**Orchard canopy scanning vehicle: product brief**

**Who and why**
- Apple growers and their advisers need bud, blossom and fruitlet counts tree by tree. Hand counts are too few and too late.
- We will offer a complete two-seat, off-road utility vehicle that photographs the trees while a person drives it along the row. We supply and support the whole vehicle.
- Volume: 2 a year.

**Scanning**
- Cover foliage from 1.0 to 3.0 m high without gaps, one row face per pass, at 1 to 2 m from the sensors.
- At 5 km/h: a picture at least every 200 mm, with no more than 0.5 mm of smear.
- Usable pictures in daylight and at dusk.
- Place each picture within 0.1 m along the row.
- On-board supply for the equipment: 120 V, 1,600 W.

**Driving and carrying**
- Two belted adults (1,800 N on the seat) with roll-over protection.
- Rear platform rated at 204 kg, including any equipment on it.
- 64 km/h on farm tracks; 20% slopes on wet grass, fully laden.
- At most 120 N at the steering wheel's rim when creeping.
- Able to free itself when bogged, with a pull of at least its laden weight.
- One stop control for engine, equipment supply and any light source.

**Limits**
- 3.6 m long, 1.55 m wide over everything, 4.0 m high (hail nets).
- 750 kg without people.
- Ground clearance 180 mm at ride height; approach angle 20 degrees.
- Outermost point turns within a 5 m radius.

**Environment and interfaces**
- Ruts, dust, strong sun and showers.
- Accepts standard 19-inch rack equipment (EIA-310), including a 4U computer.
- Takes the farm's 1.25 inch square drawbar.

**Making it**
- We are a small special-vehicle builder with machining, fabrication, coating, plastics and electronics benches. Outside firms offer castings, forgings, mouldings, textiles and complete drivetrain units.

The designer's answer:

**What the row asks for**

At 5 km/h the vehicle moves 1.39 m/s. A smear of 0.5 mm then allows 0.36 ms of light. The heaviest running case is about 950 kg: vehicle, two people and a full rack. A 20% slope with 5% rolling resistance takes 0.245 of that weight, or 2.3 kN.

**Where the sensors stand**

The rear platform looks like the natural place for a mast, but the computer case and generator fill its width. A mast on the roll cage would put its whole weight on the structure that protects the crew. I put it ahead of the bumper, on a foot bolted through the nose uprights.

One 48.3 x 3 mm aluminium pole with four 4 kg lights would be strong enough: 320 N·m over 4,555 mm³ is 70 MPa at 1 g sideways. It would also sway about 100 mm, estimated as a 3.15 m cantilever, and the framing would wander. So three poles share a top tie and a roof-level bracket, and a guy runs to the left hoop.

The foot reaches 2.87 m ahead of the rear axle. Built flat, it would cut the approach angle to 18.5 degrees. Its tubes therefore step up toward the front, which gives just under 23.

**Lights and cameras that don't block each other**

Four lights hang on the near outer pole. Three cameras stand on the inner pole, 375 mm inboard, and look between the outer poles and through the gaps between lights. Their lenses sit about 340 mm behind the light windows. With foliage 1 m from the lenses, the largest camera spacing of 796 mm needs 21.7 degrees of view up and down. The tightest gap leaves 23, measured from the front glass. Lenses of 22 degrees each way cover 0.90 to 3.25 m. A low stereo camera sees the trunks.

Continuous light loses: four lights at 620 W would take 2.5 kW from a 1.6 kW supply. A capacitor bank fires 0.2 ms pulses instead, ten a second. The smear is 0.28 mm, the spacing 139 mm, and the mean power a little over 1 W per light.

Each housing is milled from aluminium plate. At eight a year a casting tool can't pay back, and milling gives a flat gasket land and an 8 mm floor that spreads heat. The pocket corners keep a 10 mm radius for the cutter. Slit, milled clamps let each light slide and turn.

**Driving both axles**

On wet grass with a grip of 0.35, rear wheels carrying about two thirds of the weight on the climb pass only 0.23 of it. Against 0.245 that leaves nothing in hand, so the front axle drives too. The engine stands under the seat with an output at each end. Its 260 N·m through 3.15 to 1 final drives and 305 mm wheels gives 2.7 kN.

The rear axle has no differential. That is simple and gives sure grip, but it scuffs turf in tight turns. A laden rear wheel (2.8 kN, grip 0.8) can pass 680 N·m, about 430 MPa in shear at the 20 mm spline root, so the bought half shafts are hardened.

Engine, final drives, shafts, brakes, dampers and steering gear are all bought. Two vehicles a year justify no gear or casting work.

**Ruts and steering**

Double wishbones of 25.4 x 4 mm tube carry each wheel. The damper's lever is 136 mm against 238 at the joint, so 81 mm of stroke gives about 140 mm of wheel travel. Springs of 50 and 62 N/mm, compressed by 48 and 52 mm, hold about 650 kg of sprung mass at ride height.

For steering I assume 2,500 N on the rack. At 36 mm a turn that is 14 N·m, or 84 N at the 170 mm wheel rim before friction. Power assistance isn't needed.

**Frame, rack and cab**

The frame is mostly S355 box tube, sawn square and welded, with laser-cut cheeks where bolts need accurate holes. Bent round tube would need a notch at every joint, so I keep it for the cage hoops and door bows.

The rearmost rack beam hangs on the side tubes, which loads the middle beam most. With 204 kg spread over the deck, (379 N x 403 mm + 340 N x 221 mm) / 4,570 mm³ gives 50 MPa beside the top rails. The open bolt hole between them sees about 80, or 240 at 3 g. Each seat beam carries 900 N over 1,119 mm, about 28 MPa even without the walls beneath it.

The hoops are 44.45 x 3 mm tube on flanges bolted to the cab posts. Lap belts anchor in the rear seat beam through sleeves and backing plates.

The shaped panels are 3 mm ASA, vacuum-formed over drafted tools and trimmed on a router. Injection tools make no sense here. The front fender sits on flanged collars in 12 mm holes, which leaves 2.5 mm all round for growth in the sun. The dash, the rear fenders and, away from the hinges, the doors and their flat surrounds need more, so their collars sit in slots. The headlamp seats are wedges with a different angle on each face, so they are printed.

**Getting unstuck**

A 1,100 kg winch sits on the bumper plate behind the mast, and its rope leaves through a second fairlead ahead of the camera pole. If the full 10.8 kN came on with the hook wound home, it would bend the fairlead plate over 103 mm. At 12.7 mm thick the plate would see 305 MPa at the beam's edge, against a yield of 355. It is therefore 16 mm thick and sees 192. An eye plate on the left arm of the mast foot takes the hook when the rope is doubled through a pulley block.

**Power and cables**

The rack units stand in frames on rubber isolators inside a case, beside the generator. Two conduits climb the right rear pillar, follow the roof and run down to the mast, with slack loops at the lights and cameras. A ground-speed radar with 130 pulses a metre triggers the pictures, and a satellite receiver fixes their position. The stop button's three contacts cut engine, generator and strobes.

**Order of building and service**

The frame is welded and coated first. Then come the front drive, front corners and steering, followed by engine, rear drive and rear corners. Controls, cage, seat, deck, panels and soft cab follow, and then the wheels. The equipped case, the mast and the hood go on last. The hood comes off by four quarter-turn studs. The computer slides out only after the generator is unstrapped and lifted away, the price of fitting both on one deck.

**Check against the brief**

- Coverage of 1.0 to 3.0 m: to be tested. Lenses of 22 degrees close the gaps at 1 m, but with almost no overlap, and their view passes the nearest light by 8 mm at best.
- Picture spacing: 139 mm by the trigger; to be tested. Three 12 MP cameras at ten pictures a second send 360 MB/s, at one byte a pixel, through one lead to the computer. That is 2.9 Gbit/s, so the lead joins two ports of 10 Gbit/s. Each camera sends 0.96 and has a port of 2.5. Smear: 0.28 mm from forward travel; what the mast's sway adds is to be tested.
- Daylight and dusk: to be tested. The strobes give an estimated 45,000 lux at 1.5 m, below full sun.
- Position within 0.1 m: to be tested.
- Supply: met. The generator gives 120 V and 1,600 W, or 13.3 A, and a 20 A mains distributor with a ground-fault breaker passes all of it to the rack. A battery backup of the same height would pass only 1,000 W. Expected demand is about 660 W; the rack units' nameplates add up to 1,150 W. The price is that the computer stops whenever the generator does.
- Seat, belts and roll-over protection: seat beams calculated; cage and anchors to be tested.
- Rack, 204 kg: to be tested. The middle beam is calculated; the rails and welds need a proof load.
- 64 km/h: geared for it; whether 21 kW is enough against drag and soft ground, and stability with the mast up, are to be tested.
- 20% slope: 2.7 kN against 2.3; grip to be tested.
- Steering effort: 84 N calculated; friction to be tested.
- Self-recovery: to be tested. If the winch is rated on its drum's first layer, as is usual, the third layer pulls only about 850 kg, less than the laden weight of 950. For a short pull the rope therefore runs through a pulley block and back to the eye on the mast foot: twice 850 kg is 1,700, before friction. The block comes with the vehicle and is rated for 2,200 kg, twice the winch's full pull. The foot and the eye need a pull test.
- Stop control: met. It stops engine, generator and strobes. A battery backup would keep the rack live; without one, the generator's contact cuts the rack too.
- Size: met, about 3,210 x 1,380 x 3,520 mm.
- Mass: met. The budget is 615 kg, and the pieces add up to about 660.
- Ground clearance: met, 207 mm under the front arms beside the tyres.
- Approach angle: met, just under 23 degrees for all rigid parts; the winch hook's fabric band hangs lower.
- Turning: about 4.5 m at the mast foot by geometry; how far the locked rear axle pushes the vehicle wide is to be tested.
- Ruts: 140 mm of wheel travel; to be tested on the farm's tracks.
- Dust: not shown. The lights are sealed, but dust can reach the computer through the case's open right end. How the cooling air is filtered has to be worked out along with the canopy. No sealing is specified for the cameras and their lenses yet; they need a rating against dust and rain, or housings.
- Showers: missed. The case's right end stays open for cooling, so scanning stops in rain. The generator stands in the open, 65 mm from that end, with leads between. One removable canopy must cover both. Its fixing, its way past the conduits and the outlet for the generator's exhaust have to be worked out; its shelter in slanting rain and the cooling of computer and generator under it must be tested.
- Sun: missed at the hood's studs, the door hinges and the wheel guards, otherwise met by calculation for the panels, if a dark panel gets 60 K hotter than at assembly. The door's latch is 940 mm from the hinge screws. With 1.5 mm of play there, the skin would use it up after about 19 K and bow; at 60 K it grows 4.7 mm. The surrounds grow 5.4 mm over 1,070; in PP it would be nearly 8, so they are ASA too. Doors and surrounds have slots with 6.5 mm of play each way, and a collar keeps the latch nut from pinching the skin. The dash grows 5.4 mm and has 3.5 at each end. The rear fenders have 3.5 as well, against 2.5 from their own growth and the tail panel's. The hood and the front fender have only 2 mm round the hood's studs, which stand 540 mm from the middle, where both grow 2.7. Their stud holes must grow from 9 to 11 mm, which leaves 3. The hinge screws hold doors and surrounds over a height of 306 mm, which grows 1.5, and the PP wheel guards are held over 240, which grows 1.8; round 5.5 mm holes give 1 mm at most. One end of each row needs upright slots with collars. How hot the computer gets in its dark case is still to be calculated.
- Rack equipment: met. On the plain faces of the frames, the rail screws would leave 444 mm between their heads, where the standard's opening is 450. The rails therefore lie in recesses 3.5 mm deep, which leaves 450.8. The frames are tapped for every one of the eleven units, and a 4U computer is fitted.
- Drawbar: not shown. A 32.1 mm socket leaves a 31.75 mm bar only 0.35 mm for the tube's tolerance, its seam and the coat. The smallest socket has to be worked out from the tube maker's limits; if it is too tight, the tube needs a thinner wall.
- Two a year: met, with no hard tooling.

One more weak spot: at 5 km/h in first gear the engine would turn at only about 1,000 to 1,200 rpm, so the automatic clutch may slip. Its heating needs a long trial. Before that, the engine's maker must state the speed at which the clutch grips fully; if that is higher, first gear must be lower.

The model that follows still lacks the canopy, the air filter, the pulley block, the wider stud holes and the slots at hinges and wheel guards, which must be in before its release.

design.py (build123d, millimetres) builds the pieces and their assembly, and ends with product, the parts list, where each made piece names the folder of its shop programs. Its other words: bodies: what moves as one, the first standing still; joins: how the copies of a body hold; joints: a tree, each at 0 in the pose drawn; stops: copies that meet at the end of a range; loops: pins that close a linkage; couples: gears, screws, belts and cables; rolls: how it runs on the floor; springs: their two ends; cables: drawn only; order: each copy with the way it comes from, and how far; show: about six seconds of the product at work; along: threaded on before the wire is fixed; slings: cloth or cord fast to two bodies; bends: pressed aside as the other moves; carries: the load of its use; yearly: how many are made in a year; spec: the ratings, loads, sizes and flows of such a product; drives: what moves each axis; tools: tool points with their payload. Part 1 of 7:

FILE: design.py
"""Orchard canopy scanner: a trail-width side-by-side with a camera mast, a computer case and a generator.
x points to the driver's right, y forward; the origin lies on the ground under the rear axle."""
from collections import defaultdict
from contextlib import contextmanager
from functools import cache
from math import atan2, cos, degrees, hypot, pi, radians, sin, tan

from build123d import *


RIGHT, AHEAD, UP = (1, 0, 0), (0, 1, 0), (0, 0, 1)
LEFT, BACK, DOWN = (-1, 0, 0), (0, -1, 0), (0, 0, -1)
ORIGIN, SIDES = (0, 0, 0), (1, -1)
CUT, COMMON = Mode.SUBTRACT, Mode.INTERSECT
CLEAR, COUNTERBORE = {3: 3.4, 5: 5.5, 6: 6.6, 8: 9, 10: 10.5, 12: 12.5}, {5: 10, 8: 14}

# Stock: sheet gauges, box tubes (width, height, wall) and round tubes (diameter, wall)
LID_T, THIN, PAN, SHEET, CHEEK, PLATE, THICK, HEAVY, SLAB = 0.91, 1.52, 2.28, 3.04, 3.42, 4.76, 6.35, 9.53, 12.7
TUBE_CORNER = 1
RAIL, SILL, BEAM, STOUT, POST, UPRIGHT = (38.1, 50.8, 4), (38.1, 50.8, 2.4), (38.1, 38.1, 2), (38.1, 38.1, 3), (50.8, 50.8, 3), (25.4, 50.8, 2)
ARM_TUBE, BRACE_TUBE, EYE_TUBE, CUP_D = (25.4, 4), (22.225, 4), (31.75, 4), 44.45
SIDE_TUBE, CAGE_TUBE, BAR_TUBE = (31.75, 2), (44.45, 3), (38.1, 2)
HALF_BEAM, HALF_POST = BEAM[0] / 2, POST[0] / 2
CRUSH_TUBE, CRUSH_HOLE, RIVET_HOLE, BIG_RIVET_HOLE = (15.875, 2.5), 16, 7, 11
WIDE_HOLE = 13  # for an M10 bolt with its washer between two weldments: 1.5 all round for their scatter
FORK_PLAY = 0.4  # room for coat and weld scatter between two cheeks, which the bolt draws shut
PANEL_COLLAR, SLIDING_HOLE, HOOD_STUD_HOLE = (7, 18), 12, 9  # a plastic panel's screws bear on flanged collars, with 2.5 all round for it to grow in the sun
LONG_SLOT, SHORT_SLOT = (20, 12), (14, 12)  # for the same collars where a panel needs more: 6.5 and 3.5 each way

# Wheels: 24 inch tyres on 12 inch rims, four M10 x 1.25 studs on a circle of 110
WHEELBASE, WHEEL_R, RIM_R = 1857, 305, 152.4
REAR_TRACK, FRONT_TRACK, REAR_TYRE_W, FRONT_TYRE_W = 980, 1030, 232, 200
TREAD_DEPTH, TREAD_PITCHES = 13, 20
STUD_CIRCLE, PILOT_D = 110, 60

# Frame
RAIL_X, RAIL_Z, RAIL_YS = 110, 244, (-205, 2205)
RAIL_TOP, RAIL_OUT = RAIL_Z + RAIL[0] / 2, RAIL_X + RAIL[1] / 2
FLOOR_Z = RAIL_TOP + BEAM[0]
POST_X, REAR_POST_Y, FRONT_POST_Y, POST_TOP = 585, 385, 1455, 900
SEAT_FRONT_Y, SEAT_Z, CUSHION = 930, 640, 90  # leaves 1000 from the cushion to the top of the cage
RACK_TOP, RACK_X, RACK_YS = 900, 545, (-255, -40, 300)
TOP_RAIL_TOP = RACK_TOP - BEAM[0]
TOP_RAIL_Z = TOP_RAIL_TOP - HALF_BEAM
UPRIGHT_X, STUB_TOP = RAIL_OUT - UPRIGHT[0] / 2, 440
TAIL_Y, NOSE_Y = -120, 2130
SIDE_TUBE_AT = (153, 445)
HITCH, HITCH_YS, HITCH_Z, HITCH_PIN = (38.1, 38.1, 3), (-235, -135), 244, 13  # takes a 1.25 inch drawbar

# Suspension, right side, from the axle's middle: (x, z) of the pivots
LOWER_PIVOT, UPPER_PIVOT, DAMPER_TOP = (165, 260), (195, 412), (187, 785)
ARM_SPREAD = 120
REAR_JOINT_X, FRONT_JOINT_X = 433, 445
REAR_LOWER, FRONT_LOWER, UPPER_OUTER = (433, 222), (457, 213), (433, 397)
CASTER_LEAD = 13  # the lower ball joint stands ahead of the upper: 4 degrees of caster, 28 of trail
BRACE_AT, DAMPER_LIFT, DAMPER_EYE_W = 152, 36, 32
DAMPER_SHORT, DAMPER_LONG, DAMPER_TUBE, SPRING_SEAT, DAMPER_CAP = 335, 416, 265, 88, 30
FRONT_SPRING, REAR_SPRING = (72, 11, 13, 48), (76, 12, 13, 52)  # diameter, wire, active coils, preload: 50 and 62 N/mm, with 10 and 14 of preload left at full droop
RETAINER_D, RETAINER_SLOT = 74, 14.5
BUSH_D, INNER_BUSH_W, OUTER_BUSH_W, EYE_PLAY = 24, UPRIGHT[1], 92, 6
BALL_D, TIE_BALL_D, BALL_NECK, BALL_SEAT, TIE_SEAT, TAPER = 25, 19, 24, 16, 12, 1 / 8  # the seats' wide ends, taper to ISO 7803
CUP_ZS, CUP_BORE, CUP_SEAT, CUP_DRIFT, CUP_GROOVE = (-20, 15), 32, (-15, 8), 16, (33.7, 1.3)  # groove to DIN 472

# Hub, measured outward from the middle of the outer CV joint; bearing 30 x 55 x 32
WEB_AT, BEARING_AT, BEARING = 30, 34, (30, 55, 32)
WEB_OUT, BEARING_OUT = WEB_AT + HEAVY, BEARING_AT + BEARING[2]
HOUSING_SPIGOT, HOUSING_FLANGE, HOUSING_BARREL, HOUSING_SHOULDER, HOUSING_CIRCLE = 66, 104, 68, 49, 86
HOUSING_BORE, HOUSING_FACE, HOUSING_END, CIRCLIP_GROOVE = BEARING[1] - 0.04, 47, 72, (58, 2.15)  # groove to DIN 472
HUB_SHOULDER, HUB_FLANGE, HUB_BACK, HUB_FACE, HUB_END, STUD_SEAT = 38, 134, 78, 86, 94, 12
SPLINE, SPLINE_PILOT, DISC_T = (22, 20), 19.5, 4  # spline DIN 5480 22 x 1 x 20
NUT_SEAT, NUT_CONE = (6.5, 2.5), tan(radians(30))  # a wheel nut's 60 degree seat: radius of its narrow end, and height over the hub
CALIPER_EARS = [(90, 35), (90, -35)]
# A brake hose runs along the side tube and the upper arm, over the ball joint on the steering axis, and through a clip on the knuckle to its banjo
HOSE_D, HOSE_LIFT, BRAKE_PIPE_D, BRAKE_PIPE_Z = 7, 5.5, 5, 620
HOSE_GUIDE_YS, HOSE_GUIDE_ATS, HOSE_CROWN, HOSE_CLIP_AT, HOSE_CLIP_REACH, HOSE_CLIP_T, BANJO_AT = (-38, 10), (80, 140), 38, (52, 44), 14, 2, (112, 0)

# Driveline and steering
DRIVE_Z, INNER_JOINT_X, FINAL_RATIO, DRIVE_NOSE, PINION_END = 330, 112, 3.15, 130, 185
FRONT_PINION_END = 168  # it has no brake disc to carry, and the steering gear comes up behind it
DRIVE_FEET = [(x, y) for x in (-55, 45) for y in (-62, 62)]
ENGINE_Y, ENGINE_HALF, OUTPUT_HALF, MOUNT_H = 665, 165, 205, 22
ENGINE_FEET = [(x * 185, y * 120) for x in SIDES for y in SIDES]
SPLINE_GRIP, PROP_D, PROP_JOINT, YOKE_LS, SLIP_L = 33, 32, (26, 19, 18), (53, 120), 100  # joint: radius, pin, depth of the throat
TIE_INNER, TIE_OUTER, RACK_TRAVEL, RACK_RATIO = Vector(180, -190, 370), Vector(452, -76, 343), 44, 0.1  # the rod clears the rim by 9 at full lock and droop
RACK_BOLTS = [(-40, 412), (70, 412)]
DRIVER_X, PINION_X, PINION_OFF, COLUMN_RAKE, WHEEL_AT = -245, -85, 15, 50, (1100, 1040)
SILENCER_END, SILENCER_WAY, SILENCER_L = Vector(92, -105, 542), Vector(-0.32, 1, 0).normalized(), 380

# Body
WALL, CLOTH, FILM, SCREEN_T, STEM_HOLE = 3, 1, 0.75, 4, 22.5
FENDER_PLAN = [(316, -292), (578, -292), (620, -165), (620, 400), (342, 400), (342, -165)]
FENDER_CROWN, FENDER_HEM = [(-310, 708), (-172, 818), (-70, TOP_RAIL_TOP)], [(-268, 702), (-170, 800)]
NOSE_PLAN, NOSE_HEM = [(612, 1380), (600, 2120), (245, 2288)], [(2040, 782), (2135, 688)]
HOOD_PLAN, HOOD_CROWN = [(508, 1478), (478, 2060), (205, 2200)], [(1470, 135), (1950, 105), (2220, 40)]
DOOR_YS, DOOR_ZS, LATCH_AT, DOOR_SWING = (416, 1424), (395, 896), (1372, 800), 80  # a check strap ends the swing
CAGE_X, CAGE_TOP, CAGE_KNEE, CAGE_FRONT_Y, CAGE_BEND = 490, 1712, 1060, 1130, 110
ROOF_BAR_Y, BACK_BAR_ZS, DIAGONAL_XS, ROOF_HEM, ROOF_STUD = 1040, (1160, 1570), (175, 400), 1636, (167, 1649)
MIRROR_Z, GUY_FOOT_AT = 1300, (-450, 520)

# Load on the rack
DECK_HALF, DECK_YS, DECK_EDGE, MAT_T = 585, (-290, 327), 23, 3
GUARD_XS, CRADLE_BOLT_XS = (226, 604), (250, 320)
CASE_XS, CASE_YS, CASE_H, CASE_FEET, CASE_WALL, LID_L = (-570, 205), (-235, 325), 604, 12, 6, 58
GENERATOR_X, GENERATOR = 415, (290, 510, 425)
STRAP_X, STRAP_W, STRAP_T, STRAP_TAIL = -210, 28, 1.5, 545
ANTENNA_X, ANTENNA_Y, ANTENNA_ZS, ANTENNA_D = -100, -195, (1380, 1572), 147
RADAR_AT, RADAR_DIP = Vector(-308, -300, 471), 50

# Mast: three poles on a foot at the bumper, turned a little to the left
MAST_AT, MAST_TURN, MAST_TOP, POLE = (476, 2400), 5, 3502, (48.3, 3)
POLES, BRACKET_Z, BRACKET_PROFILE, GUY_Z = {"near": (0, 0), "far": (0, 430), "inner": (-375, 270)}, 1857, 38.1, 3185
CLAMP_H, CLAMP_R, CLAMP_PAD, CLAMP_EAR, CLAMP_SCREW_X, CLAMP_SLIT, CLAMP_PITCH = 19.05, 31, 38, 24, -39, 2, 22
CLAMP_BORE = POLE[0] + 0.3
SADDLE, SADDLE_PITCH, SADDLE_KEY = (18, 100), 80, (2.5, 66, 8.1)  # the bracket's clamps: a wide pad for two M8 screws, and a key in the profile's slot
LIGHT, LIGHT_ZS, TOP_LIGHT_Z, LIGHT_WALL, LIGHT_FLOOR, LIGHT_POLE = (235, 380, 31.75), (875, 1644, 2430), 3160, 15, 8, 32
CAMERA_ZS, TRUNK_CAMERA_Z, GUY_TURN, BAND_ZS, BAND_W = (1305, 2046, 2842), 498, -120, (1260, 2190, 2690, 3028), 16
CAMERA_POLE_TIES, ROPE_CLIPS = (2530, 2955), (45, 140)
PAD_T = 0.5
# How far each light can be slid and turned on its pole before it meets a neighbour
LIGHT_SETTINGS = [{"slide": (-105.2, 309), "turn": (-167, 125)}, {"slide": (-254, 13)}, {"slide": (-110, 184)}, {"slide": (-20, 17.5), "turn": (-64, 8)}]

STEEL, STRONG_STEEL, ALUMINIUM, BENT_ALUMINIUM = "mild steel S235", "structural steel S355", "aluminium 6061-T6", "aluminium 5052-H32"
BLACK, RED, GREY, CHARCOAL, BRIGHT = "black paint", "#d8232e plastic", "#4a4c4e plastic", "#2a2b2d plastic", "aluminium"

PIECES = {}


def title(make):
    return make.__name__[5:].replace("_", " ").capitalize()


def made(material=STRONG_STEEL, finish=BLACK, **words):
    """Enters a piece that the shop makes in the parts list."""
    def enter(make):
        PIECES[title(make)] = {"folder": make.__name__[5:], "material": material, "finish": finish, **words}
        return cache(make)
    return enter


def bought(name, finish=None, material=None, grams=None, **words):
    """Enters a bought piece in the parts list."""
    def enter(make):
        PIECES[title(make)] = {k: v for k, v in {"bought": name, "finish": finish, "material": material, "grams": grams, **words}.items() if v}
        return cache(make)
    return enter


def threads(points, way, d, depth, male=False, pitch=None):
    pitch = pitch or {3: 0.5, 4: 0.7, 5: 0.8, 6: 1, 8: 1.25, 10: 1.5, 12: 1.75, 16: 2}[d]
    return [{"male": male, "d": d, "pitch": pitch, "from": tuple(Vector(p)), "to": tuple(Vector(p) + Vector(way) * depth)} for p in points]


# ---------------------------------------------------------------- features


def plan(z):
    """Sketch plane for (x, y); extrudes upward."""
    return Plane.XY.offset(z)


def flank(x):
    """Sketch plane for (y, z); extrudes to the right."""
    return Plane.YZ.offset(x)


def across(y):
    """Sketch plane for (x, z); extrudes rearward."""
    return Plane.XZ.offset(-y)


def facing(point, way, x=None):
    """The plane at a point whose z axis points that way."""
    way = Vector(way).normalized()
    x = Vector(x or (AHEAD if abs(way.X) > 0.7 else RIGHT))
    return Plane(Vector(point), x - way * x.dot(way), way)


def outline(points, r=0, inset=0):
    """A polygon with rounded corners; a point may carry a radius of its own. inset moves all sides inward."""
    corners = [Vector(*p[:2]) for p in points]
    ring = list(zip(corners[-1:] + corners[:-1], corners, corners[1:] + corners[:1]))
    turn = 1 if sum(b.cross(c).Z for _, b, c in ring) > 0 else -1
    inward = [[Vector(0, 0, turn).cross(side).normalized() for side in (b - a, c - b)] for a, b, c in ring]
    corners = [p + (m + n) * (inset / (1 + m.dot(n))) for p, (m, n) in zip(corners, inward)]
    with BuildSketch() as sketch:
        Polygon(*[(p.X, p.Y) for p in corners][::turn], align=None)
        for point, corner in zip(points, corners):
            if radius := point[2] if len(point) > 2 else r:
                fillet(sketch.vertices().sort_by_distance(corner)[0], radius)
    return sketch.sketch


def panel(us, vs, r=0):
    """A rectangle between two spans."""
    return outline([(us[0], vs[0]), (us[1], vs[0]), (us[1], vs[1]), (us[0], vs[1])], r)


def span(size, middle=0):
    return middle - size / 2, middle + size / 2


def both(half):
    """A half outline and its mirror image about u = 0."""
    return [*half, *[(-p[0], *p[1:]) for p in reversed(half) if p[0]]]


def ring_of(diameter, count, first=45):
    """Points on a pitch circle."""
    return [(diameter / 2 * cos(radians(first + 360 * k / count)), diameter / 2 * sin(radians(first + 360 * k / count))) for k in range(count)]


def prism(plane, sketch, depth, mode=Mode.ADD):
    extrude(plane * sketch, depth, dir=plane.z_dir, mode=mode)


def block(xs, ys, zs, r=0, axis="Z", mode=Mode.ADD):
    """A box between three spans, its edges along the axis rounded."""
    xs, ys, zs = sorted(xs), sorted(ys), sorted(zs)
    plane, us, vs, ws = {"X": (flank(xs[0]), ys, zs, xs), "Y": (across(ys[1]), xs, zs, ys), "Z": (plan(zs[0]), xs, ys, zs)}[axis]
    prism(plane, panel(us, vs, r), ws[1] - ws[0], mode)


def bosses(points, way, d, length, mode=Mode.ADD):
    """Round bosses that start at the points."""
    with BuildSketch() as disc:
        Circle(d / 2)
    extrude([facing(p, way) * disc.face() for p in points], length, dir=Vector(way).normalized(), mode=mode)


def holes(points, way, d, depth):
    bosses(points, way, d, depth, CUT)


def through(points, way, d, reach=60):
    """Holes that reach to both sides of the points."""
    holes([Vector(p) - Vector(way).normalized() * reach for p in points], way, d, 2 * reach)


def slots(plane, points, size, reach=60):
    """Slots along the plane's x axis that reach to both sides of it."""
    for u, v in points:
        prism(plane.offset(-reach), panel(span(size[0], u), span(size[1], v), size[1] / 2 - 1), 2 * reach, CUT)


def turned(profile, at=Plane.XY, mode=Mode.ADD):
    """Revolves (radius, height) points about the plane's z axis."""
    revolve(at * (Plane.XZ * outline(profile)), Axis(at.origin, at.z_dir), mode=mode)


def spline(major, minor, teeth=20):
    pitch = 360 / teeth
    rings = [ring_of(d, teeth, pitch * part) for d, part in ((minor, -0.35), (major, -0.15), (major, 0.15), (minor, 0.35))]
    return [point for tooth in zip(*rings) for point in tooth]


def box_tube(section, axis, ends):
    """Rectangular tube on an axis; the section's width lies along the next axis."""
    w, h, wall = section
    way, wide = {"X": (RIGHT, AHEAD), "Y": (AHEAD, UP), "Z": (UP, RIGHT)}[axis]
    with BuildSketch() as tube:
        RectangleRounded(w, h, wall + TUBE_CORNER)
        RectangleRounded(w - 2 * wall, h - 2 * wall, TUBE_CORNER, mode=CUT)
    prism(facing(Vector(way) * ends[0], way, wide), tube.sketch, ends[1] - ends[0])


def annulus(d, wall=None):
    with BuildSketch() as section:
        Circle(d / 2)
        if wall:
            Circle(d / 2 - wall, mode=CUT)
    return section.sketch


def round_tube(section, ends):
    prism(plan(ends[0]), annulus(*section), ends[1] - ends[0])


def bent_tube(section, corners, radius):
    with BuildLine() as path:
        FilletPolyline(*corners, radius=radius)
    sweep(facing(corners[0], Vector(corners[1]) - Vector(corners[0])) * annulus(*section), path.wire())


def folded(points, t, r):
    """The section of a bent sheet: one face runs through the points, the metal lies to its left, r is the inside radius."""
    line = [Vector(*p) for p in points]
    left = [Vector(UP).cross(b - a).normalized() for a, b in zip(line, line[1:])]
    near, far = [], []
    for p, m, n in zip(line, left[:1] + left, left + left[-1:]):
        q, turn = p + (m + n) * (t / (1 + m.dot(n))), m.cross(n).Z
        radii = (0, 0) if abs(turn) < 1e-6 else (r + t, r) if turn > 0 else (r, r + t)
        near.append((p.X, p.Y, radii[0]))
        far.append((q.X, q.Y, radii[1]))
    return outline(near + far[::-1])


def drafted(plane, points, depth, draft, inset=0, r=0, mode=Mode.ADD):
    """A pad that narrows by the draft angle as it rises from the plane."""
    loft([plane * outline(points, r, inset), plane.offset(depth) * outline(points, r, inset + abs(depth) * tan(radians(draft)))], ruled=True, mode=mode)


def other_hand(part, about=Plane.YZ):
    with BuildPart() as twin:
        mirror(part, about)
    return twin.part


def on_side(s, thing, symmetric="y"):
    """A point, direction or place of the right side, or for s = -1 its twin on the left. The piece is symmetric along its own axis of that name."""
    if not isinstance(thing, (Plane, Location)):
        x, y, z = Vector(thing)
        return Vector(s * x, y, z)
    plane = thing if isinstance(thing, Plane) else Plane(thing)
    return Plane(on_side(s, plane.origin), on_side(s, plane.x_dir) * (s if symmetric == "x" else 1), on_side(s, plane.z_dir) * (s if symmetric == "z" else 1))


# ---------------------------------------------------------------- fasteners

WASHER_T, SEAL_T, TERMINAL_T, TERMINAL_END = 1.2, 1, 0.8, (19, 0, 2.7)
FLATS, WASHER = {4: 7, 5: 8, 6: 10, 8: 13, 10: 16, 12: 18, 16: 24}, {8: 1.6, 10: 2, 12: 2.5}


def hexagon(flats, zs, mode=Mode.ADD):
    prism(plan(zs[0]), outline(ring_of(flats / cos(radians(30)), 6, 0)), zs[1] - zs[0], mode)


def hex_bolt(d, length):
    with BuildPart() as bolt:
        hexagon(FLATS[d], (0, {6: 4, 8: 5.3, 10: 6.4}[d]))
        turned([(0, 0), (d / 2, 0), (d / 2, 0.6 - length), (d / 2 - 0.6, -length), (0, -length)])
    return bolt.part


def cap_screw(d, length):
    head, key = {3: (5.5, 2.5), 4: (7, 3), 5: (8.5, 4), 6: (10, 5), 8: (13, 6)}[d]
    with BuildPart() as screw:
        turned([(0, d), (head / 2, d), (head / 2, 0), (d / 2, 0), (d / 2, -length), (0, -length)])
        hexagon(key, (0.45 * d, d), CUT)
    return screw.part


def button_screw(d, length):
    head, key = {3: (5.7, 2), 4: (7.6, 2.5), 5: (9.5, 3), 6: (10.5, 4)}[d]
    with BuildPart() as screw:
        turned([(0, 0.55 * d), (0.25 * head, 0.55 * d), (head / 2, 0.12 * d), (head / 2, 0), (d / 2, 0), (d / 2, -length), (0, -length)])
        hexagon(key, (0.2 * d, d), CUT)
    return screw.part


def lock_nut(d):
    height, flats = {4: 3.2, 5: 4.7, 6: 5.2, 8: 6.8, 10: 8.4, 12: 10.8, 16: 14.8}[d], FLATS[d]
    with BuildPart() as nut:
        hexagon(flats, (0, height))
        turned([(0, height), (0.47 * flats, height), (0.4 * flats, height + 0.3 * d), (0, height + 0.3 * d)])
        through([ORIGIN], UP, d)
    return nut.part


@bought("ISO4017 M10x75")
def make_pivot_bolt():
    return hex_bolt(10, 75)


@bought("ISO4017 M10x120")
def make_knuckle_bolt():
    return hex_bolt(10, 120)


@bought("ISO4017 M10x55")
def make_through_bolt():
    return hex_bolt(10, 55)


@bought("ISO4017 M8x20")
def make_mounting_bolt():
    return hex_bolt(8, 20)


@bought("ISO4762 M8x16")
def make_housing_screw():
    return cap_screw(8, 16)


@bought("ISO7380 M6x16")
def make_unit_screw():
    return button_screw(6, 16)


@bought("ISO4017 M6x12")
def make_check_screw():
    return hex_bolt(6, 12)


@bought("ISO7380 M5x12")
def make_panel_screw():
    return button_screw(5, 12)


@bought("ISO7040 M8")
def make_nut_m8():
    return lock_nut(8)


@bought("ISO7040 M10")
def make_nut_m10():
    return lock_nut(10)


@bought("ISO7040 M12")
def make_nut_m12():
    return lock_nut(12)


@bought("axle nut M16 x 1.5 with all-metal locking collar", "zinc steel", "steel", 38, threads=threads([ORIGIN], UP, 16, 19, pitch=1.5))
def make_hub_nut():
    return lock_nut(16)


@bought("ISO7089 M8")
def make_washer_m8():
    return plain_tube((16, 3.8), WASHER[8])


@bought("ISO7089 M10")
def make_washer_m10():
    return plain_tube((20, 4.75), WASHER[10])


@bought("ISO7089 M12")
def make_washer_m12():
    return plain_tube((24, 5.5), WASHER[12])


@bought("ISO7089 M16")
def make_hub_washer():
    with BuildPart() as washer:
        round_tube((30, 6.5), (0, 3))
    return washer.part


@bought("ISO7040 M5")
def make_nut_m5():
    return lock_nut(5)


@bought("ISO7040 M6")
def make_nut_m6():
    return lock_nut(6)


@bought("ISO7380 M5x16")
def make_long_panel_screw():
    return button_screw(5, 16)


@bought("ISO7380 M3x6")
def make_board_screw():
    return button_screw(3, 6)


@bought("ISO4762 M6x25")
def make_clamp_screw():
    return cap_screw(6, 25)


@bought("ISO4762 M8x25")
def make_column_screw():
    return cap_screw(8, 25)


@bought("heavy washer DIN 6340 M8, 8.4 x 23 x 4", "zinc steel", "steel", 11)
def make_heavy_washer():
    return plain_tube((23, 7.3), 4)


@bought("ISO4762 M6x20")
def make_long_unit_screw():
    return cap_screw(6, 20)


@bought("ISO4762 M5x35")
def make_bracket_screw():
    return cap_screw(5, 35)


@bought("ISO4762 M8x40")
def make_long_socket_screw():
    return cap_screw(8, 40)


@bought("ISO4017 M8x30")
def make_tie_bolt():
    return hex_bolt(8, 30)


@bought("ISO7380 M5x20")
def make_fixing_screw():
    return button_screw(5, 20)


@bought("ISO7380 M5x30")
def make_canvas_screw():
    return button_screw(5, 30)


@bought("large washer DIN 9021 M5, 5.3 x 15 x 1.2", "zinc steel", "steel", 1.4)
def make_large_washer():
    return plain_tube((15, 4.85), WASHER_T)


def flanged_collar(length):
    sleeve, flange = (d / 2 for d in PANEL_COLLAR)
    with BuildPart() as collar:
        turned([(2.65, -length), (sleeve, -length), (sleeve, 0), (flange, 0), (flange, WASHER_T), (2.65, WASHER_T)])
    return collar.part


@bought("flanged collar 5.3 x 7 x 3, flange 18", "blackened steel", "steel", 2.6)
def make_panel_collar():
    return flanged_collar(WALL)


@bought("flanged collar 5.3 x 7 x 4, flange 18", "blackened steel", "steel", 2.7)
def make_screen_collar():
    return flanged_collar(SCREEN_T)


@bought("headlamp aiming screw M5 x 30, button head, with nylon locking patch", "stainless steel", "stainless steel 304", 5, threads=threads([ORIGIN], DOWN, 5, 30, True))
def make_aim_screw():
    return button_screw(5, 30)


@bought("bonded seal M5, stainless ring with NBR lip, 10 x 1", "stainless steel", "stainless steel 304", 0.4)
def make_bonded_seal():
    return plain_tube((10, 2.45), SEAL_T)


@bought("insulated ring terminal M5, 2.5 mm2", "brass", "copper", 1.5)
def make_earth_terminal():
    with BuildPart() as terminal:
        bosses([ORIGIN], UP, 10, TERMINAL_T)
        block((0, 12), span(4), (0, TERMINAL_T))
        bosses([TERMINAL_END], LEFT, 5, 10)
        through([ORIGIN], UP, 5.3)
    return terminal.part


@bought("ISO4017 M10x100")
def make_cradle_bolt():
    return hex_bolt(10, 100)


@bought("ISO4017 M10x70")
def make_stay_bolt():
    return hex_bolt(10, 70)


@bought("ISO4017 M10x90")
def make_foot_bolt():
    return hex_bolt(10, 90)


@bought("ISO4017 M10x30")
def make_anchor_bolt():
    return hex_bolt(10, 30)


@bought("ISO4017 M10x60")
def make_belt_bolt():
    return hex_bolt(10, 60)


@bought("ISO4762 M8x45")
def make_saddle_screw():
    return cap_screw(8, 45)


@bought("ISO4017 M10x65")
def make_socket_bolt():
    return hex_bolt(10, 65)


@bought("eye bolt DIN 580 M8", "zinc steel", "steel", 60, threads=threads([ORIGIN], DOWN, 8, 13, True))
def make_eye_bolt():
    with BuildPart() as eye:
        turned([(0, -13), (4, -13), (4, 0), (10, 0), (8, 7), (0, 7)])
        with Locations(facing((0, 0, 19), RIGHT)):
            Torus(14, 4)
    return eye.part


def rivet_nut(d, hole, length):
    with BuildPart() as nut:
        turned([(d / 2, 0), (hole / 2, 0), (hole / 2, 0.5 - length), (hole / 2 - 0.5, -length), (d / 2, -length)])
    return nut.part


@bought("knurled flush rivet nut M5, 7 x 11", "zinc steel", "steel", 1.6, threads=threads([ORIGIN], DOWN, 5, 11))
def make_rivet_nut():  # drawn without its rim and the bulge that setting raises
    return rivet_nut(5, RIVET_HOLE, 11)


@bought("knurled flush rivet nut M8, 11 x 16", "zinc steel", "steel", 5, threads=threads([ORIGIN], DOWN, 8, 16))
def make_big_rivet_nut():
    return rivet_nut(8, BIG_RIVET_HOLE, 16)


def weld_nut(d, flats, height):
    with BuildPart() as nut:
        hexagon(flats, (0, height))
        through([ORIGIN], UP, d)
    return nut.part


@bought("hexagon weld nut DIN 929 M8", BLACK, "steel", 6, threads=threads([ORIGIN], UP, 8, 6.5))
def make_weld_nut():
    return weld_nut(8, 14, 6.5)


@bought("hexagon weld nut DIN 929 M5", BLACK, "steel", 2, threads=threads([ORIGIN], UP, 5, 4))
def make_small_weld_nut():
    return weld_nut(5, 10, 4)


def grommet(hole, bore, t):
    r = hole / 2
    with BuildPart() as ring:
        turned([(bore / 2, -2), (r + 1, -2), (r + 1, 0), (r, 0), (r, t), (r + 3, t), (r + 3, t + 2), (bore / 2, t + 2)])
    return ring.part


def end_plug(section):
    w, h, wall = section
    with BuildPart() as plug:
        block(span(w), span(h), (0, 3), wall + TUBE_CORNER)
        block(span(w - 2 * wall + 0.06), span(h - 2 * wall + 0.06), (-11, 0), TUBE_CORNER + 0.1)
    return plug.part


@bought("ribbed end plug for tube 38.1 x 38.1", "black plastic", "HDPE", 9)
def make_square_plug():
    return end_plug(STOUT)


@bought("ribbed end plug for tube 38.1 x 50.8", "black plastic", "HDPE", 12)
def make_oblong_plug():
    return end_plug(RAIL)


@bought("panel nut M22 x 1.5", "zinc steel", "steel", 18, threads=threads([ORIGIN], UP, 22, 6, pitch=1.5))
def make_panel_nut():
    with BuildPart() as nut:
        hexagon(30, (0, 6))
        through([ORIGIN], UP, 22)
    return nut.part


# ---------------------------------------------------------------- frame

INNER_HALF = POST_X - HALF_POST
FLOOR_YS = (REAR_POST_Y, SEAT_FRONT_Y, FRONT_POST_Y)
FOOT_BOLT_ZS, DECK_BOLT_XS, SILL_SCREW_YS, HANGER_XS = (302, 378), (-60, -255), (600, 1240), (10, 55)
FENDER_SCREW_XS, RADAR_SCREW_XS, HOOD_STUD_XS, DASH_SCREW_X, SEAT_PEG_X, TUNNEL_SCREW_X = (420, 490), (-288, -322), (420, 382), 538, 380, 108
GUARD_SCREW_ZS, HINGE_ZS, HINGE_PITCH, RADIATOR_ZS, RADIATOR_STUBS = (380, 620), (500, 770), 36, (500, 790), [(165, 545), (-85, 750)]
CAGE_BOLTS, BUCKLE_X, BELT_X, COVER_SCREW_X = [(-42, 0), (0, 42)], 50, 527, 220
ANCHOR_PLATE, SEAT_POST = (56, 30), (19.05, 38.1, 2)  # the slim post leaves room for the door's bottom rail
PAN_LAP, BEARER, BEARER_XS = 18, (25.4, 25.4, 2), (170, 365)  # the floor laps onto the sills, and two bearers carry each footwell
BAY_YS, BAY_X, BULKHEAD_X, BULKHEAD_HOLE = (REAR_POST_Y - HALF_BEAM, SEAT_FRONT_Y + HALF_BEAM), 557, 262, (580, 575)
FILLER_RISE, FILLER_D, FILLER_HOSE, FILLER_PORT = 15, 38, (-125, -25), 76
FILLER = facing((BAY_X, 760, 590), (cos(radians(FILLER_RISE)), 0, sin(radians(FILLER_RISE))))
FILLER_SCREWS = [FILLER.origin + (0, y, 0) for y in span(112)]
SEAT_PEGS, SEAT_HOLE = [(s * SEAT_PEG_X, y, 0) for s in SIDES for y in FLOOR_YS[:2]], 16
TANK_FEET, BATTERY_FEET = [(x, y) for x in (320, 480) for y in (450, 865)], [(-400, 535), (-400, 785)]
CONTROLLER_FEET, WINCH_BOLTS = [(-470, 460), (-330, 460)], [(x, z) for x in (-62, 62) for z in (462, 538)]
TUNNEL_SCREW_IN = 10
NOSE_FIXINGS = [(430, 1515), (UPRIGHT_X, 1540), (250, NOSE_Y)]  # the front fender's own screws, under the hood: on a tab, the top rail and the nose member
TUNNEL_SCREWS = [(s * TUNNEL_SCREW_X, y + way * TUNNEL_SCREW_IN) for y, way in zip(FLOOR_YS[1:], SIDES) for s in SIDES]
FLOOR_TOP, POST_OUT, BUMPER_Y = FLOOR_Z + PAN, POST_X + HALF_POST, NOSE_Y + UPRIGHT[1] / 2


def either(*values):
    return [s * v for s in SIDES for v in values]


@made()
def make_main_rail():
    with BuildPart() as rail:
        box_tube(RAIL, "Y", RAIL_YS)
    return rail.part


@made()
def make_crush_sleeve():
    with BuildPart() as sleeve:
        round_tube(CRUSH_TUBE, span(RAIL[1]))
    return sleeve.part


def cross_beam(half, section=BEAM, **screws):
    """A beam across the vehicle, with holes for rivet nuts at the given x on its top, bottom or front."""
    with BuildPart() as beam:
        box_tube(section, "X", (-half, half))
        for face, xs in screws.items():
            holes([(x, 0, 0) for x in xs], {"top": UP, "bottom": DOWN, "front": AHEAD}[face], RIVET_HOLE, HALF_BEAM)
    return beam.part


@made()
def make_floor_member():
    with BuildPart() as member:
        add(cross_beam(INNER_HALF))
        holes([(x, TUNNEL_SCREW_IN, 0) for x in either(TUNNEL_SCREW_X)], UP, RIVET_HOLE, HALF_BEAM)
    return member.part


@made()
def make_waist_member():
    with BuildPart() as member:
        add(cross_beam(INNER_HALF))
        holes([(x, 0, 0) for x in either(HOOD_STUD_XS[0])], UP, BIG_RIVET_HOLE, HALF_BEAM)
        through([(x, 0, 0) for x in STAY_BOLT_XS], AHEAD, CRUSH_HOLE)
    return member.part


@made()
def make_rear_waist_member():
    return cross_beam(INNER_HALF)


def seat_beam(**screws):
    with BuildPart() as member:
        add(cross_beam(INNER_HALF, STOUT, top=either(COVER_SCREW_X), **screws))
        holes([(x, 0, 0) for x in either(SEAT_PEG_X)], UP, SEAT_HOLE, HALF_BEAM)
    return member.part


@made()
def make_buckle_member():  # all four lap anchors; an upright backs it beside each buckle
    with BuildPart() as member:
        add(seat_beam())
        through([(x, 0, 0) for x in either(BUCKLE_X, BELT_X)], AHEAD, CRUSH_HOLE)
    return member.part


@made()
def make_beam_sleeve():  # its welds are dressed flush
    with BuildPart() as sleeve:
        round_tube(CRUSH_TUBE, span(BEAM[0]))
    return sleeve.part


@made()
def make_anchor_plate():  # behind each lap anchor: it spreads the belt's pull over the beam's whole rear wall
    with BuildPart() as plate:
        block(span(ANCHOR_PLATE[0]), (-PLATE, 0), span(ANCHOR_PLATE[1]), 6, "Y")
        through([ORIGIN], AHEAD, CLEAR[10])
    return plate.part


@made()
def make_seat_member():
    return seat_beam(front=either(DASH_SCREW_X, TUNNEL_SCREW_X))


def bay_wall(*bores):
    """A steel wall from the floor up between the two seat members. bores: (points, diameter)."""
    (y0, y1), under = BAY_YS, SEAT_Z - BEAM[0]
    with BuildPart() as wall:
        prism(flank(-THIN / 2), outline([(y0, FLOOR_TOP), (y1, FLOOR_TOP), (y1, under), (y1 - BEAM[0], under), (y1 - BEAM[0], SEAT_Z), (y0 + BEAM[0], SEAT_Z), (y0 + BEAM[0], under), (y0, under)], 2), THIN)
        for points, d in bores:
            through([(0, y, z) for *_, y, z in points], RIGHT, d)
    return wall.part


@made("steel DC01")
def make_bay_wall():
    return bay_wall()


@made("steel DC01")
def make_filler_wall():
    return bay_wall(([FILLER.origin], 60), (FILLER_SCREWS, CLEAR[5]))


@made("steel DC01")
def make_tank_bulkhead():  # parts the petrol from engine, exhaust and battery
    return bay_wall(([BULKHEAD_HOLE], FIREWALL_HOLE))


@made("steel DC01")
def make_cab_back():
    with BuildPart() as back:
        block(span(2 * INNER_HALF - 2), (0, THIN), (SEAT_Z, TOP_RAIL_Z - HALF_BEAM), 2, "Y")
    return back.part


COWL_XS, COWL_YS, COWL_H = (-150, 30), (550, 760), 42
COVER_SCREWS = [(x, y) for x in either(COVER_SCREW_X) for y in FLOOR_YS[:2]]


@made("steel DC01")
def make_engine_cover():
    with BuildPart() as cover:
        block(span(2 * BAY_X), (BAY_YS[0] + 7, BAY_YS[1]), (0, LID_T), 6)
        block((COWL_XS[0] + 6, COWL_XS[1] - 6), (COWL_YS[0] + 6, COWL_YS[1] - 6), (0, LID_T), 10, mode=CUT)
        for x in either(BUCKLE_X, BELT_X):
            block(span(36, x), (BAY_YS[0] - 10, REAR_POST_Y + HALF_BEAM + 6), (0, LID_T), 2, mode=CUT)
        for x, y, _ in SEAT_PEGS:
            block(span(26, x), span(50, y + (12 if y > REAR_POST_Y else -12)), (0, LID_T), 8, mode=CUT)
        through(COVER_SCREWS, UP, CLEAR[5])
    return cover.part


@made("steel DC01")
def make_engine_cowl():  # over the cylinder head
    (x0, x1), (y0, y1), relief = COWL_XS, COWL_YS, 2 * LID_T + 0.5
    with BuildPart() as cowl:
        prism(flank(x0 + relief), folded([(y1, 0), (y1, COWL_H), (y0, COWL_H), (y0, 0)], LID_T, LID_T), x1 - x0 - 2 * relief)
        prism(across(y1 - relief), folded([(x1, 0), (x1, COWL_H), (x0, COWL_H), (x0, 0)], LID_T, LID_T), y1 - y0 - 2 * relief)
    return cowl.part


@bought("self-adhesive heat mat, aluminium foil on glass fibre, 300 x 140 x 3", BRIGHT, "aluminium", 60)
def make_heat_mat():  # under the cover, over the exhaust pipe
    with BuildPart() as mat:
        block(span(300), span(140), (-3, 0), 6)
    return mat.part


@made()
def make_seat_post():
    with BuildPart() as post:
        box_tube(SEAT_POST, "Z", (FLOOR_Z, SEAT_Z))
    return post.part


@made()
def make_nose_member():
    with BuildPart() as member:
        add(cross_beam(HOOD_STUD_XS[1] + 18, top=either(NOSE_FIXINGS[2][0])))
        holes([(x, 0, 0) for x in either(HOOD_STUD_XS[1])], UP, BIG_RIVET_HOLE, HALF_BEAM)
    return member.part


@made()
def make_fender_tab():
    root = FRONT_POST_Y + HALF_BEAM - NOSE_FIXINGS[0][1]
    with BuildPart() as tab:
        prism(plan(-PLATE), outline(both([(20, root), (14, 14, 8)])), PLATE)
        through([ORIGIN], UP, 5)
    return tab.part


@made(STEEL)
def make_floor_pan():
    with BuildPart() as pan:
        block(span(2 * INNER_HALF - 2), (REAR_POST_Y - 12, FRONT_POST_Y + 12), (0, PAN), 6)
        for y0, y1 in ((REAR_POST_Y + HALF_POST, SEAT_FRONT_Y - HALF_BEAM), (SEAT_FRONT_Y + HALF_BEAM, FRONT_POST_Y - HALF_POST)):
            block(span(2 * (INNER_HALF + PAN_LAP)), (y0 + 3, y1 - 3), (0, PAN), 6)
        block(span(470), (REAR_POST_Y + 30, SEAT_FRONT_Y - 16), (0, PAN), 20, mode=CUT)
        through(TUNNEL_SCREWS, UP, CLEAR[6])
        through(TANK_FEET + BATTERY_FEET + CONTROLLER_FEET, UP, CLEAR[6])
    return pan.part


@made()
def make_floor_bearer():
    with BuildPart() as bearer:
        box_tube(BEARER, "Y", (SEAT_FRONT_Y + HALF_BEAM, FRONT_POST_Y - HALF_BEAM))
    return bearer.part


@made()
def make_bumper_plate():
    with BuildPart() as plate:
        prism(across(THICK), outline(both([(155, RAIL_TOP + 12), (170, 440), (265, 540), (265, 610)]), 24), THICK)
        for x in (-70, 0, 70):
            block(span(36, x), (0, THICK), (315, 415), 16, "Y", CUT)
        block(span(190), (0, THICK), (562, 594), 14, "Y", CUT)
        through([(x, 0, z) for x, z in WINCH_BOLTS], AHEAD, CLEAR[8])
        through([(x, 0, z) for x in either(UPRIGHT_X) for z in FOOT_BOLT_ZS], AHEAD, WIDE_HOLE)
    return plate.part


@made()
def make_rack_member():
    with BuildPart() as member:
        add(cross_beam(RACK_X - HALF_BEAM, STOUT, bottom=[*either(*FENDER_SCREW_XS), *HANGER_XS]))
        holes([(x, 0, 0) for x in RADAR_SCREW_XS], DOWN, BIG_RIVET_HOLE, HALF_BEAM)
        through([(x, 0, 0) for x in CRADLE_BOLT_XS + DECK_BOLT_XS], UP, CRUSH_HOLE)
    return member.part


@made()
def make_rack_side():
    with BuildPart() as side:
        box_tube(BEAM, "Y", (RACK_YS[0] - HALF_BEAM, RACK_YS[-1] + HALF_BEAM))
    return side.part


@made()
def make_sill():
    with BuildPart() as sill:
        box_tube(SILL, "Y", (REAR_POST_Y + HALF_POST, FRONT_POST_Y - HALF_POST))
        holes([(0, y, 0) for y in SILL_SCREW_YS], RIGHT, RIVET_HOLE, HALF_POST)
    return sill.part


@made()
def make_cab_post():
    with BuildPart() as post:
        box_tube(POST, "Z", (RAIL_TOP, POST_TOP - 2 * SLAB))
        through([(0, 0, z) for z in GUARD_SCREW_ZS], AHEAD, RIVET_HOLE)
        holes([(0, 0, z + dz) for z in HINGE_ZS for dz in span(HINGE_PITCH)], RIGHT, RIVET_HOLE, HALF_POST)
    return post.part


def cage_flange(hole):
    """x points outward, y to the middle of the cab."""
    reach = CAGE_BOLTS[1][1] + 20
    with BuildPart() as flange:
        prism(plan(-SLAB / 2), outline([(HALF_POST, -HALF_POST), (HALF_POST, reach), (-HALF_POST, reach), (-HALF_POST, 18), (-reach, 18), (-reach, -HALF_POST)], 3), SLAB)
        through(CAGE_BOLTS, UP, hole)
    return flange.part


@made()
def make_post_cap():
    return cage_flange(10)


@made()
def make_cage_foot():
    return cage_flange(WIDE_HOLE)


def upright(top):
    with BuildPart() as tube:
        box_tube(UPRIGHT, "Z", (0, top - RAIL_TOP))
    return tube.part


@made()
def make_upright():
    return upright(TOP_RAIL_TOP - BEAM[0])


@made()
def make_nose_upright():
    with BuildPart() as tube:
        add(make_upright())
        holes([(0, 0, z - RAIL_TOP) for z in RADIATOR_ZS], BACK, RIVET_HOLE, UPRIGHT[1])
        through([(0, 0, z - RAIL_TOP) for z in FOOT_BOLT_ZS], AHEAD, CRUSH_HOLE)
    return tube.part


@made()
def make_tail_upright():
    return upright(STUB_TOP)


@made()
def make_rear_top_rail():
    with BuildPart() as rail:
        box_tube(STOUT, "Y", (TAIL_Y, REAR_POST_Y - HALF_BEAM))
    return rail.part


@made()
def make_front_top_rail():
    with BuildPart() as rail:
        box_tube(STOUT, "Y", (FRONT_POST_Y + HALF_BEAM, NOSE_Y - HALF_BEAM))
        holes([(0, NOSE_FIXINGS[1][1], 0)], UP, RIVET_HOLE, HALF_BEAM)
    return rail.part


@made()
def make_pivot_cheek():
    (x0, z0), (x1, z1), inner = LOWER_PIVOT, UPPER_PIVOT, UPRIGHT_X - 7
    with BuildPart() as cheek:
        prism(across(CHEEK / 2), outline([(inner, RAIL_TOP), (RAIL_OUT, RAIL_TOP), (RAIL_OUT, z0 - 28), (x0 + 19, z0 - 20, 14), (x0 + 19, z0 + 70, 60), (x1 + 21, z1 - 12, 24),
                                          (x1 + 12, z1 + 28, 24), (SIDE_TUBE_AT[0] + 12, SIDE_TUBE_AT[1] + 23, 20), (inner, SIDE_TUBE_AT[1] + 23, 24)]), CHEEK)
        through([(x0, 0, z0), (x1, 0, z1)], AHEAD, CLEAR[10])
        through([(SIDE_TUBE_AT[0], 0, SIDE_TUBE_AT[1])], AHEAD, SIDE_TUBE[0] + 0.25)
    return cheek.part


@made()
def make_side_tube():
    with BuildPart() as tube:
        round_tube(SIDE_TUBE, (-ARM_SPREAD - 36, ARM_SPREAD + 70))
    return tube.part


@made()
def make_damper_cheek():
    (x, z), edge, under = DAMPER_TOP, UPRIGHT_X + HALF_BEAM, TOP_RAIL_TOP - BEAM[0]
    with BuildPart() as cheek:
        prism(across(PLATE / 2), outline([(edge, TOP_RAIL_TOP - 4), (edge, under), (edge - 30, under), (x - 6, z - 18, 14), (x + 20, z - 12, 14), (x + 16, z + 22, 20), (edge + 12, TOP_RAIL_TOP - 4)]), PLATE)
        through([(x, 0, z)], AHEAD, CLEAR[10])
    return cheek.part


@made()
def make_drive_plate():
    """Let in between the rails, flush with their tops."""
    with BuildPart() as plate:
        block(span(2 * RAIL_X - RAIL[1]), span(170), (-HEAVY, 0), 8)
        through(DRIVE_FEET, UP, CLEAR[8])
    return plate.part


@made()
def make_engine_bearer():
    with BuildPart() as bearer:
        block(span(2 * ENGINE_FEET[0][0] + 50), span(70), (0, HEAVY), 12)
        through([(s * ENGINE_FEET[0][0], 0) for s in SIDES], UP, 8)
    return bearer.part


@made()
def make_hitch_plate():
    with BuildPart() as plate:
        block(span(2 * RAIL_X - 10), (RAIL_YS[0] - 8, HITCH_YS[1]), (0, THICK), 8)
        for s in SIDES:
            block(span(34, s * 52), span(18, RAIL_YS[0] + 18), (0, THICK), 8, mode=CUT)
    return plate.part


@made()
def make_hitch_receiver():
    with BuildPart() as receiver:
        box_tube(HITCH, "Y", HITCH_YS)
        through([(0, HITCH_YS[0] + 20, 0)], RIGHT, HITCH_PIN)
    return receiver.part

@made()
def make_hitch_spacer():
    with BuildPart() as spacer:
        box_tube(BEAM, "X", (HITCH[0] / 2, RAIL_X - RAIL[1] / 2))
    return spacer.part


@made()
def make_rack_plate():
    with BuildPart() as plate:
        block(span(2 * RAIL_OUT - 4), (0, HEAVY), (TIE_INNER.Z - 10, RACK_BOLTS[0][1] + 18), 6, "Y")
        block(span(36, PINION_X), (0, HEAVY), span(32, TIE_INNER.Z), 6, "Y", CUT)  # clears the pinion's boss
        through([(x, 0, z) for x, z in RACK_BOLTS], AHEAD, 8)
    return plate.part


# ---------------------------------------------------------------- suspension


def spot(pivot, y=0):
    return Vector(pivot[0], y, pivot[1])


class Wishbone:
    """The centre lines of one arm, on the right of its axle. It ends in an eye along y, or in an upright cup that may lead the axle."""

    def __init__(self, inner, outer, cup, lead=0):
        self.inner, self.outer, self.cup = spot(inner), spot(outer), cup
        self.way = (self.outer - self.inner).normalized()
        self.end, self.end_axis = spot(outer, lead), Vector(UP if cup else AHEAD)
        self.root, self.tip = spot(inner, ARM_SPREAD), self.end + (0, 8 if cup else 24, 0)
        self.leg = facing(self.root, self.tip - self.root, AHEAD)
        self.hind_leg = facing(spot(inner, -ARM_SPREAD), self.end * 2 - self.tip - spot(inner, -ARM_SPREAD), BACK)
        self.brace_end = self.root + (self.tip - self.root) * (BRACE_AT / (self.outer - self.inner).length)
        self.brace = facing(self.inner + self.way * BRACE_AT, AHEAD, self.way)


REAR_LOWER_ARM, REAR_UPPER_ARM = Wishbone(LOWER_PIVOT, REAR_LOWER, False), Wishbone(UPPER_PIVOT, UPPER_OUTER, False)
FRONT_LOWER_ARM, FRONT_UPPER_ARM = Wishbone(LOWER_PIVOT, FRONT_LOWER, True, CASTER_LEAD), Wishbone(UPPER_PIVOT, UPPER_OUTER, True)
DAMPER_WAY = (spot(DAMPER_TOP) - REAR_UPPER_ARM.brace.origin).normalized()
DAMPER_FOOT = REAR_UPPER_ARM.brace.origin + DAMPER_WAY * DAMPER_LIFT
DAMPER_FITTED = (spot(DAMPER_TOP) - DAMPER_FOOT).length
SPRING_FITTED = DAMPER_FITTED - SPRING_SEAT - DAMPER_CAP - THICK
LUG_AT = UPPER_OUTER[1] - WHEEL_R - BALL_NECK - SLAB
TIE_NECK = WHEEL_R + LUG_AT - TIE_OUTER.Z


def arm_leg(arm, hind=False):
    at = arm.hind_leg if hind else arm.leg
    end = at.to_local_coords(arm.end)
    with BuildPart() as leg:
        round_tube(ARM_TUBE, (4, end.Z - 6 if arm.cup else (arm.tip - arm.root).length - 4))
        through([ORIGIN], at.to_local_coords(at.origin + AHEAD), EYE_TUBE[0])
        through([end], at.to_local_coords(at.origin + arm.end_axis), CUP_D if arm.cup else EYE_TUBE[0])
    return leg.part


def arm_brace(arm):
    end, way = arm.brace.to_local_coords(arm.brace_end), arm.brace.to_local_coords(arm.brace.origin + arm.leg.z_dir)
    with BuildPart() as brace:
        round_tube(BRACE_TUBE, span(2 * end.Z - 2))
        for s in SIDES:
            through([(0, 0, s * end.Z)], (way.X, 0, s * way.Z), ARM_TUBE[0])
    return brace.part


@made()
def make_rear_lower_leg():
    return arm_leg(REAR_LOWER_ARM)


@made()
def make_rear_upper_leg():
    return arm_leg(REAR_UPPER_ARM)


@made()
def make_front_lower_leg():
    return arm_leg(FRONT_LOWER_ARM)


@made()
def make_front_upper_leg():
    return arm_leg(FRONT_UPPER_ARM)


@made()
def make_opposite_lower_leg():
    return other_hand(make_front_lower_leg(), Plane.XZ)


@made()
def make_long_lower_leg():
    return arm_leg(FRONT_LOWER_ARM, hind=True)


@made()
def make_opposite_long_leg():
    return other_hand(make_long_lower_leg(), Plane.XZ)


@made()
def make_opposite_upper_leg():
    return other_hand(make_front_upper_leg(), Plane.XZ)


@made()
def make_rear_lower_brace():
    return arm_brace(REAR_LOWER_ARM)


@made()
def make_rear_upper_brace():
    return arm_brace(REAR_UPPER_ARM)


@made()
def make_front_upper_brace():
    return arm_brace(FRONT_UPPER_ARM)


def reamed_ring(d, bore, length):
    with BuildPart() as ring:
        round_tube((d, (d - bore) / 2), span(length))
    return ring.part


@made()
def make_inner_eye():
    return reamed_ring(EYE_TUBE[0], BUSH_D, INNER_BUSH_W - EYE_PLAY)


@made()
def make_outer_eye():
    return reamed_ring(EYE_TUBE[0], BUSH_D, OUTER_BUSH_W - EYE_PLAY)


@made()
def make_ball_joint_cup():
    """The joint is pressed down on the cup's floor and kept by a circlip; a drift through the floor drives it out."""
    r, (low, top), (floor, lip) = CUP_BORE / 2, CUP_ZS, CUP_SEAT
    with BuildPart() as cup:
        turned([(CUP_DRIFT / 2, low), (CUP_D / 2, low), (CUP_D / 2, top), (r + 1, top), (r, top - 1), (r, floor), (CUP_DRIFT / 2, floor)])
        holes([(0, 0, lip)], UP, *CUP_GROOVE)
    return cup.part


def pivot_bush(width):
    shell, lip = (width - EYE_PLAY) / 2, (width - FORK_PLAY) / 2 - 0.2
    with BuildPart() as bush:
        turned([(8.05, -lip), (11, -lip), (BUSH_D / 2 + 0.02, -shell), (BUSH_D / 2 + 0.02, shell), (11, lip), (8.05, lip)])
    return bush.part


INNER_BUSH, OUTER_BUSH = "sealed pivot bush with steel sleeve 10 x 24 x 50.4", "sealed pivot bush with steel sleeve 10 x 24 x 91.6"


@bought(INNER_BUSH, "blackened steel", "steel", 45)
def make_inner_bush():
    return pivot_bush(INNER_BUSH_W)


@bought(INNER_BUSH, "zinc steel", "steel", 47)
def make_inner_sleeve():
    return reamed_ring(16, 10.2, INNER_BUSH_W - FORK_PLAY)


@bought(OUTER_BUSH, "blackened steel", "steel", 90)
def make_outer_bush():
    return pivot_bush(OUTER_BUSH_W)


@bought(OUTER_BUSH, "zinc steel", "steel", 90)
def make_outer_sleeve():
    return reamed_ring(16, 10.2, OUTER_BUSH_W - FORK_PLAY)


@made()
def make_damper_lug():
    with BuildPart() as lug:
        prism(plan(-PLATE / 2), outline(both([(17, 2), (16, DAMPER_LIFT + 16, 14)])), PLATE)
        through([ORIGIN], UP, BRACE_TUBE[0] + 0.1)
        through([(0, DAMPER_LIFT, 0)], UP, CLEAR[10])
    return lug.part


DAMPER = "hydraulic damper for a coil-over spring, 416 long, stroke 81, bushed eyes 10"


@bought(DAMPER, "#77746e paint", "steel", 1150)
def make_damper_body():
    with BuildPart() as body:
        turned([(0, 10), (12, 10), (12, 20), (21, 26), (21, SPRING_SEAT - 18), (37, SPRING_SEAT - 5), (37, SPRING_SEAT), (24, SPRING_SEAT), (24, SPRING_SEAT + 10),
                (21, SPRING_SEAT + 14), (21, DAMPER_TUBE), (7.04, DAMPER_TUBE), (7.04, DAMPER_TUBE - 12), (17, DAMPER_TUBE - 12), (17, 32), (0, 32)])
        bosses([(0, -DAMPER_EYE_W / 2, 0)], AHEAD, 30, DAMPER_EYE_W)
        through([ORIGIN], AHEAD, 10.1)
    return body.part


@bought(DAMPER, "zinc steel", "steel", 520)
def make_damper_rod():  # its rubber bump buffer is drawn as one with it
    buffer, piston = DAMPER_SHORT - DAMPER_TUBE, DAMPER_LONG - DAMPER_TUBE + 12
    with BuildPart() as rod:
        turned([(0, 10), (12, 10), (12, 21), (22, 24), (22, DAMPER_CAP), (12, DAMPER_CAP), (12, DAMPER_CAP + 4), (7, DAMPER_CAP + 4), (7, DAMPER_CAP + 12), (22, DAMPER_CAP + 12), (15, buffer), (7, buffer),
                (7, piston), (16.96, piston), (16.96, piston + 14), (0, piston + 14)])
        block((10, 19), span(RETAINER_SLOT - 0.3), (DAMPER_CAP, DAMPER_CAP + 4))
        bosses([(0, -DAMPER_EYE_W / 2, 0)], AHEAD, 30, DAMPER_EYE_W)
        through([ORIGIN], AHEAD, 10.1)
    return rod.part


@made("spring steel")
def make_coil_spring():
    return plain_tube(FRONT_SPRING[:2], SPRING_FITTED)


@made("spring steel")
def make_rear_coil_spring():
    return plain_tube(REAR_SPRING[:2], SPRING_FITTED)


@made(STRONG_STEEL, "zinc steel")
def make_spring_retainer():
    with BuildPart() as retainer:
        bosses([ORIGIN], UP, RETAINER_D, THICK)
        through([ORIGIN], UP, 24.4)
        block((0, RETAINER_D), span(RETAINER_SLOT), (0, THICK), mode=CUT)
    return retainer.part


HOUSING_SCREWS = ring_of(HOUSING_CIRCLE, 4)


def knuckle_web(points, ears=()):
    with BuildPart() as web:
        prism(plan(WEB_AT), outline(points), HEAVY)
        through([ORIGIN], UP, HOUSING_SPIGOT + 0.5)
        through(HOUSING_SCREWS, UP, 8)
        if ears:
            through(ears, UP, CLEAR[8])
            through([(HOSE_CLIP_AT[0], v) for v in either(HOSE_CLIP_AT[1])], UP, 5)
    return web.part


@made()
def make_rear_knuckle_web():
    return knuckle_web(both([(OUTER_BUSH_W / 2, -56), (OUTER_BUSH_W / 2, 56)]))


@made()
def make_rear_knuckle_cheek():
    low, high = REAR_LOWER[1] - WHEEL_R, UPPER_OUTER[1] - WHEEL_R
    with BuildPart() as cheek:
        prism(plan(-THICK / 2), outline([(-16, low - 16), (16, low - 16), (WEB_OUT, -62), (WEB_OUT, 62), (16, high + 16), (-16, high + 16), (-16, high - 20), (4, 30), (4, -30), (-16, low + 20)], 12), THICK)
        through([(0, low), (0, high)], UP, CLEAR[10])
    return cheek.part


@made()
def make_front_knuckle_web():
    top = LUG_AT + SLAB
    return knuckle_web([(-54, -top, 6), (54, -top, 20), (105, -46, 12), (105, 46, 12), (54, top, 20), (-54, top, 6)], CALIPER_EARS)


# The taper seats in a knuckle: place, wide end, and the face that it opens to
LOWER_SEATS = [((FRONT_LOWER[0] - FRONT_JOINT_X, 0), BALL_SEAT, DOWN)]
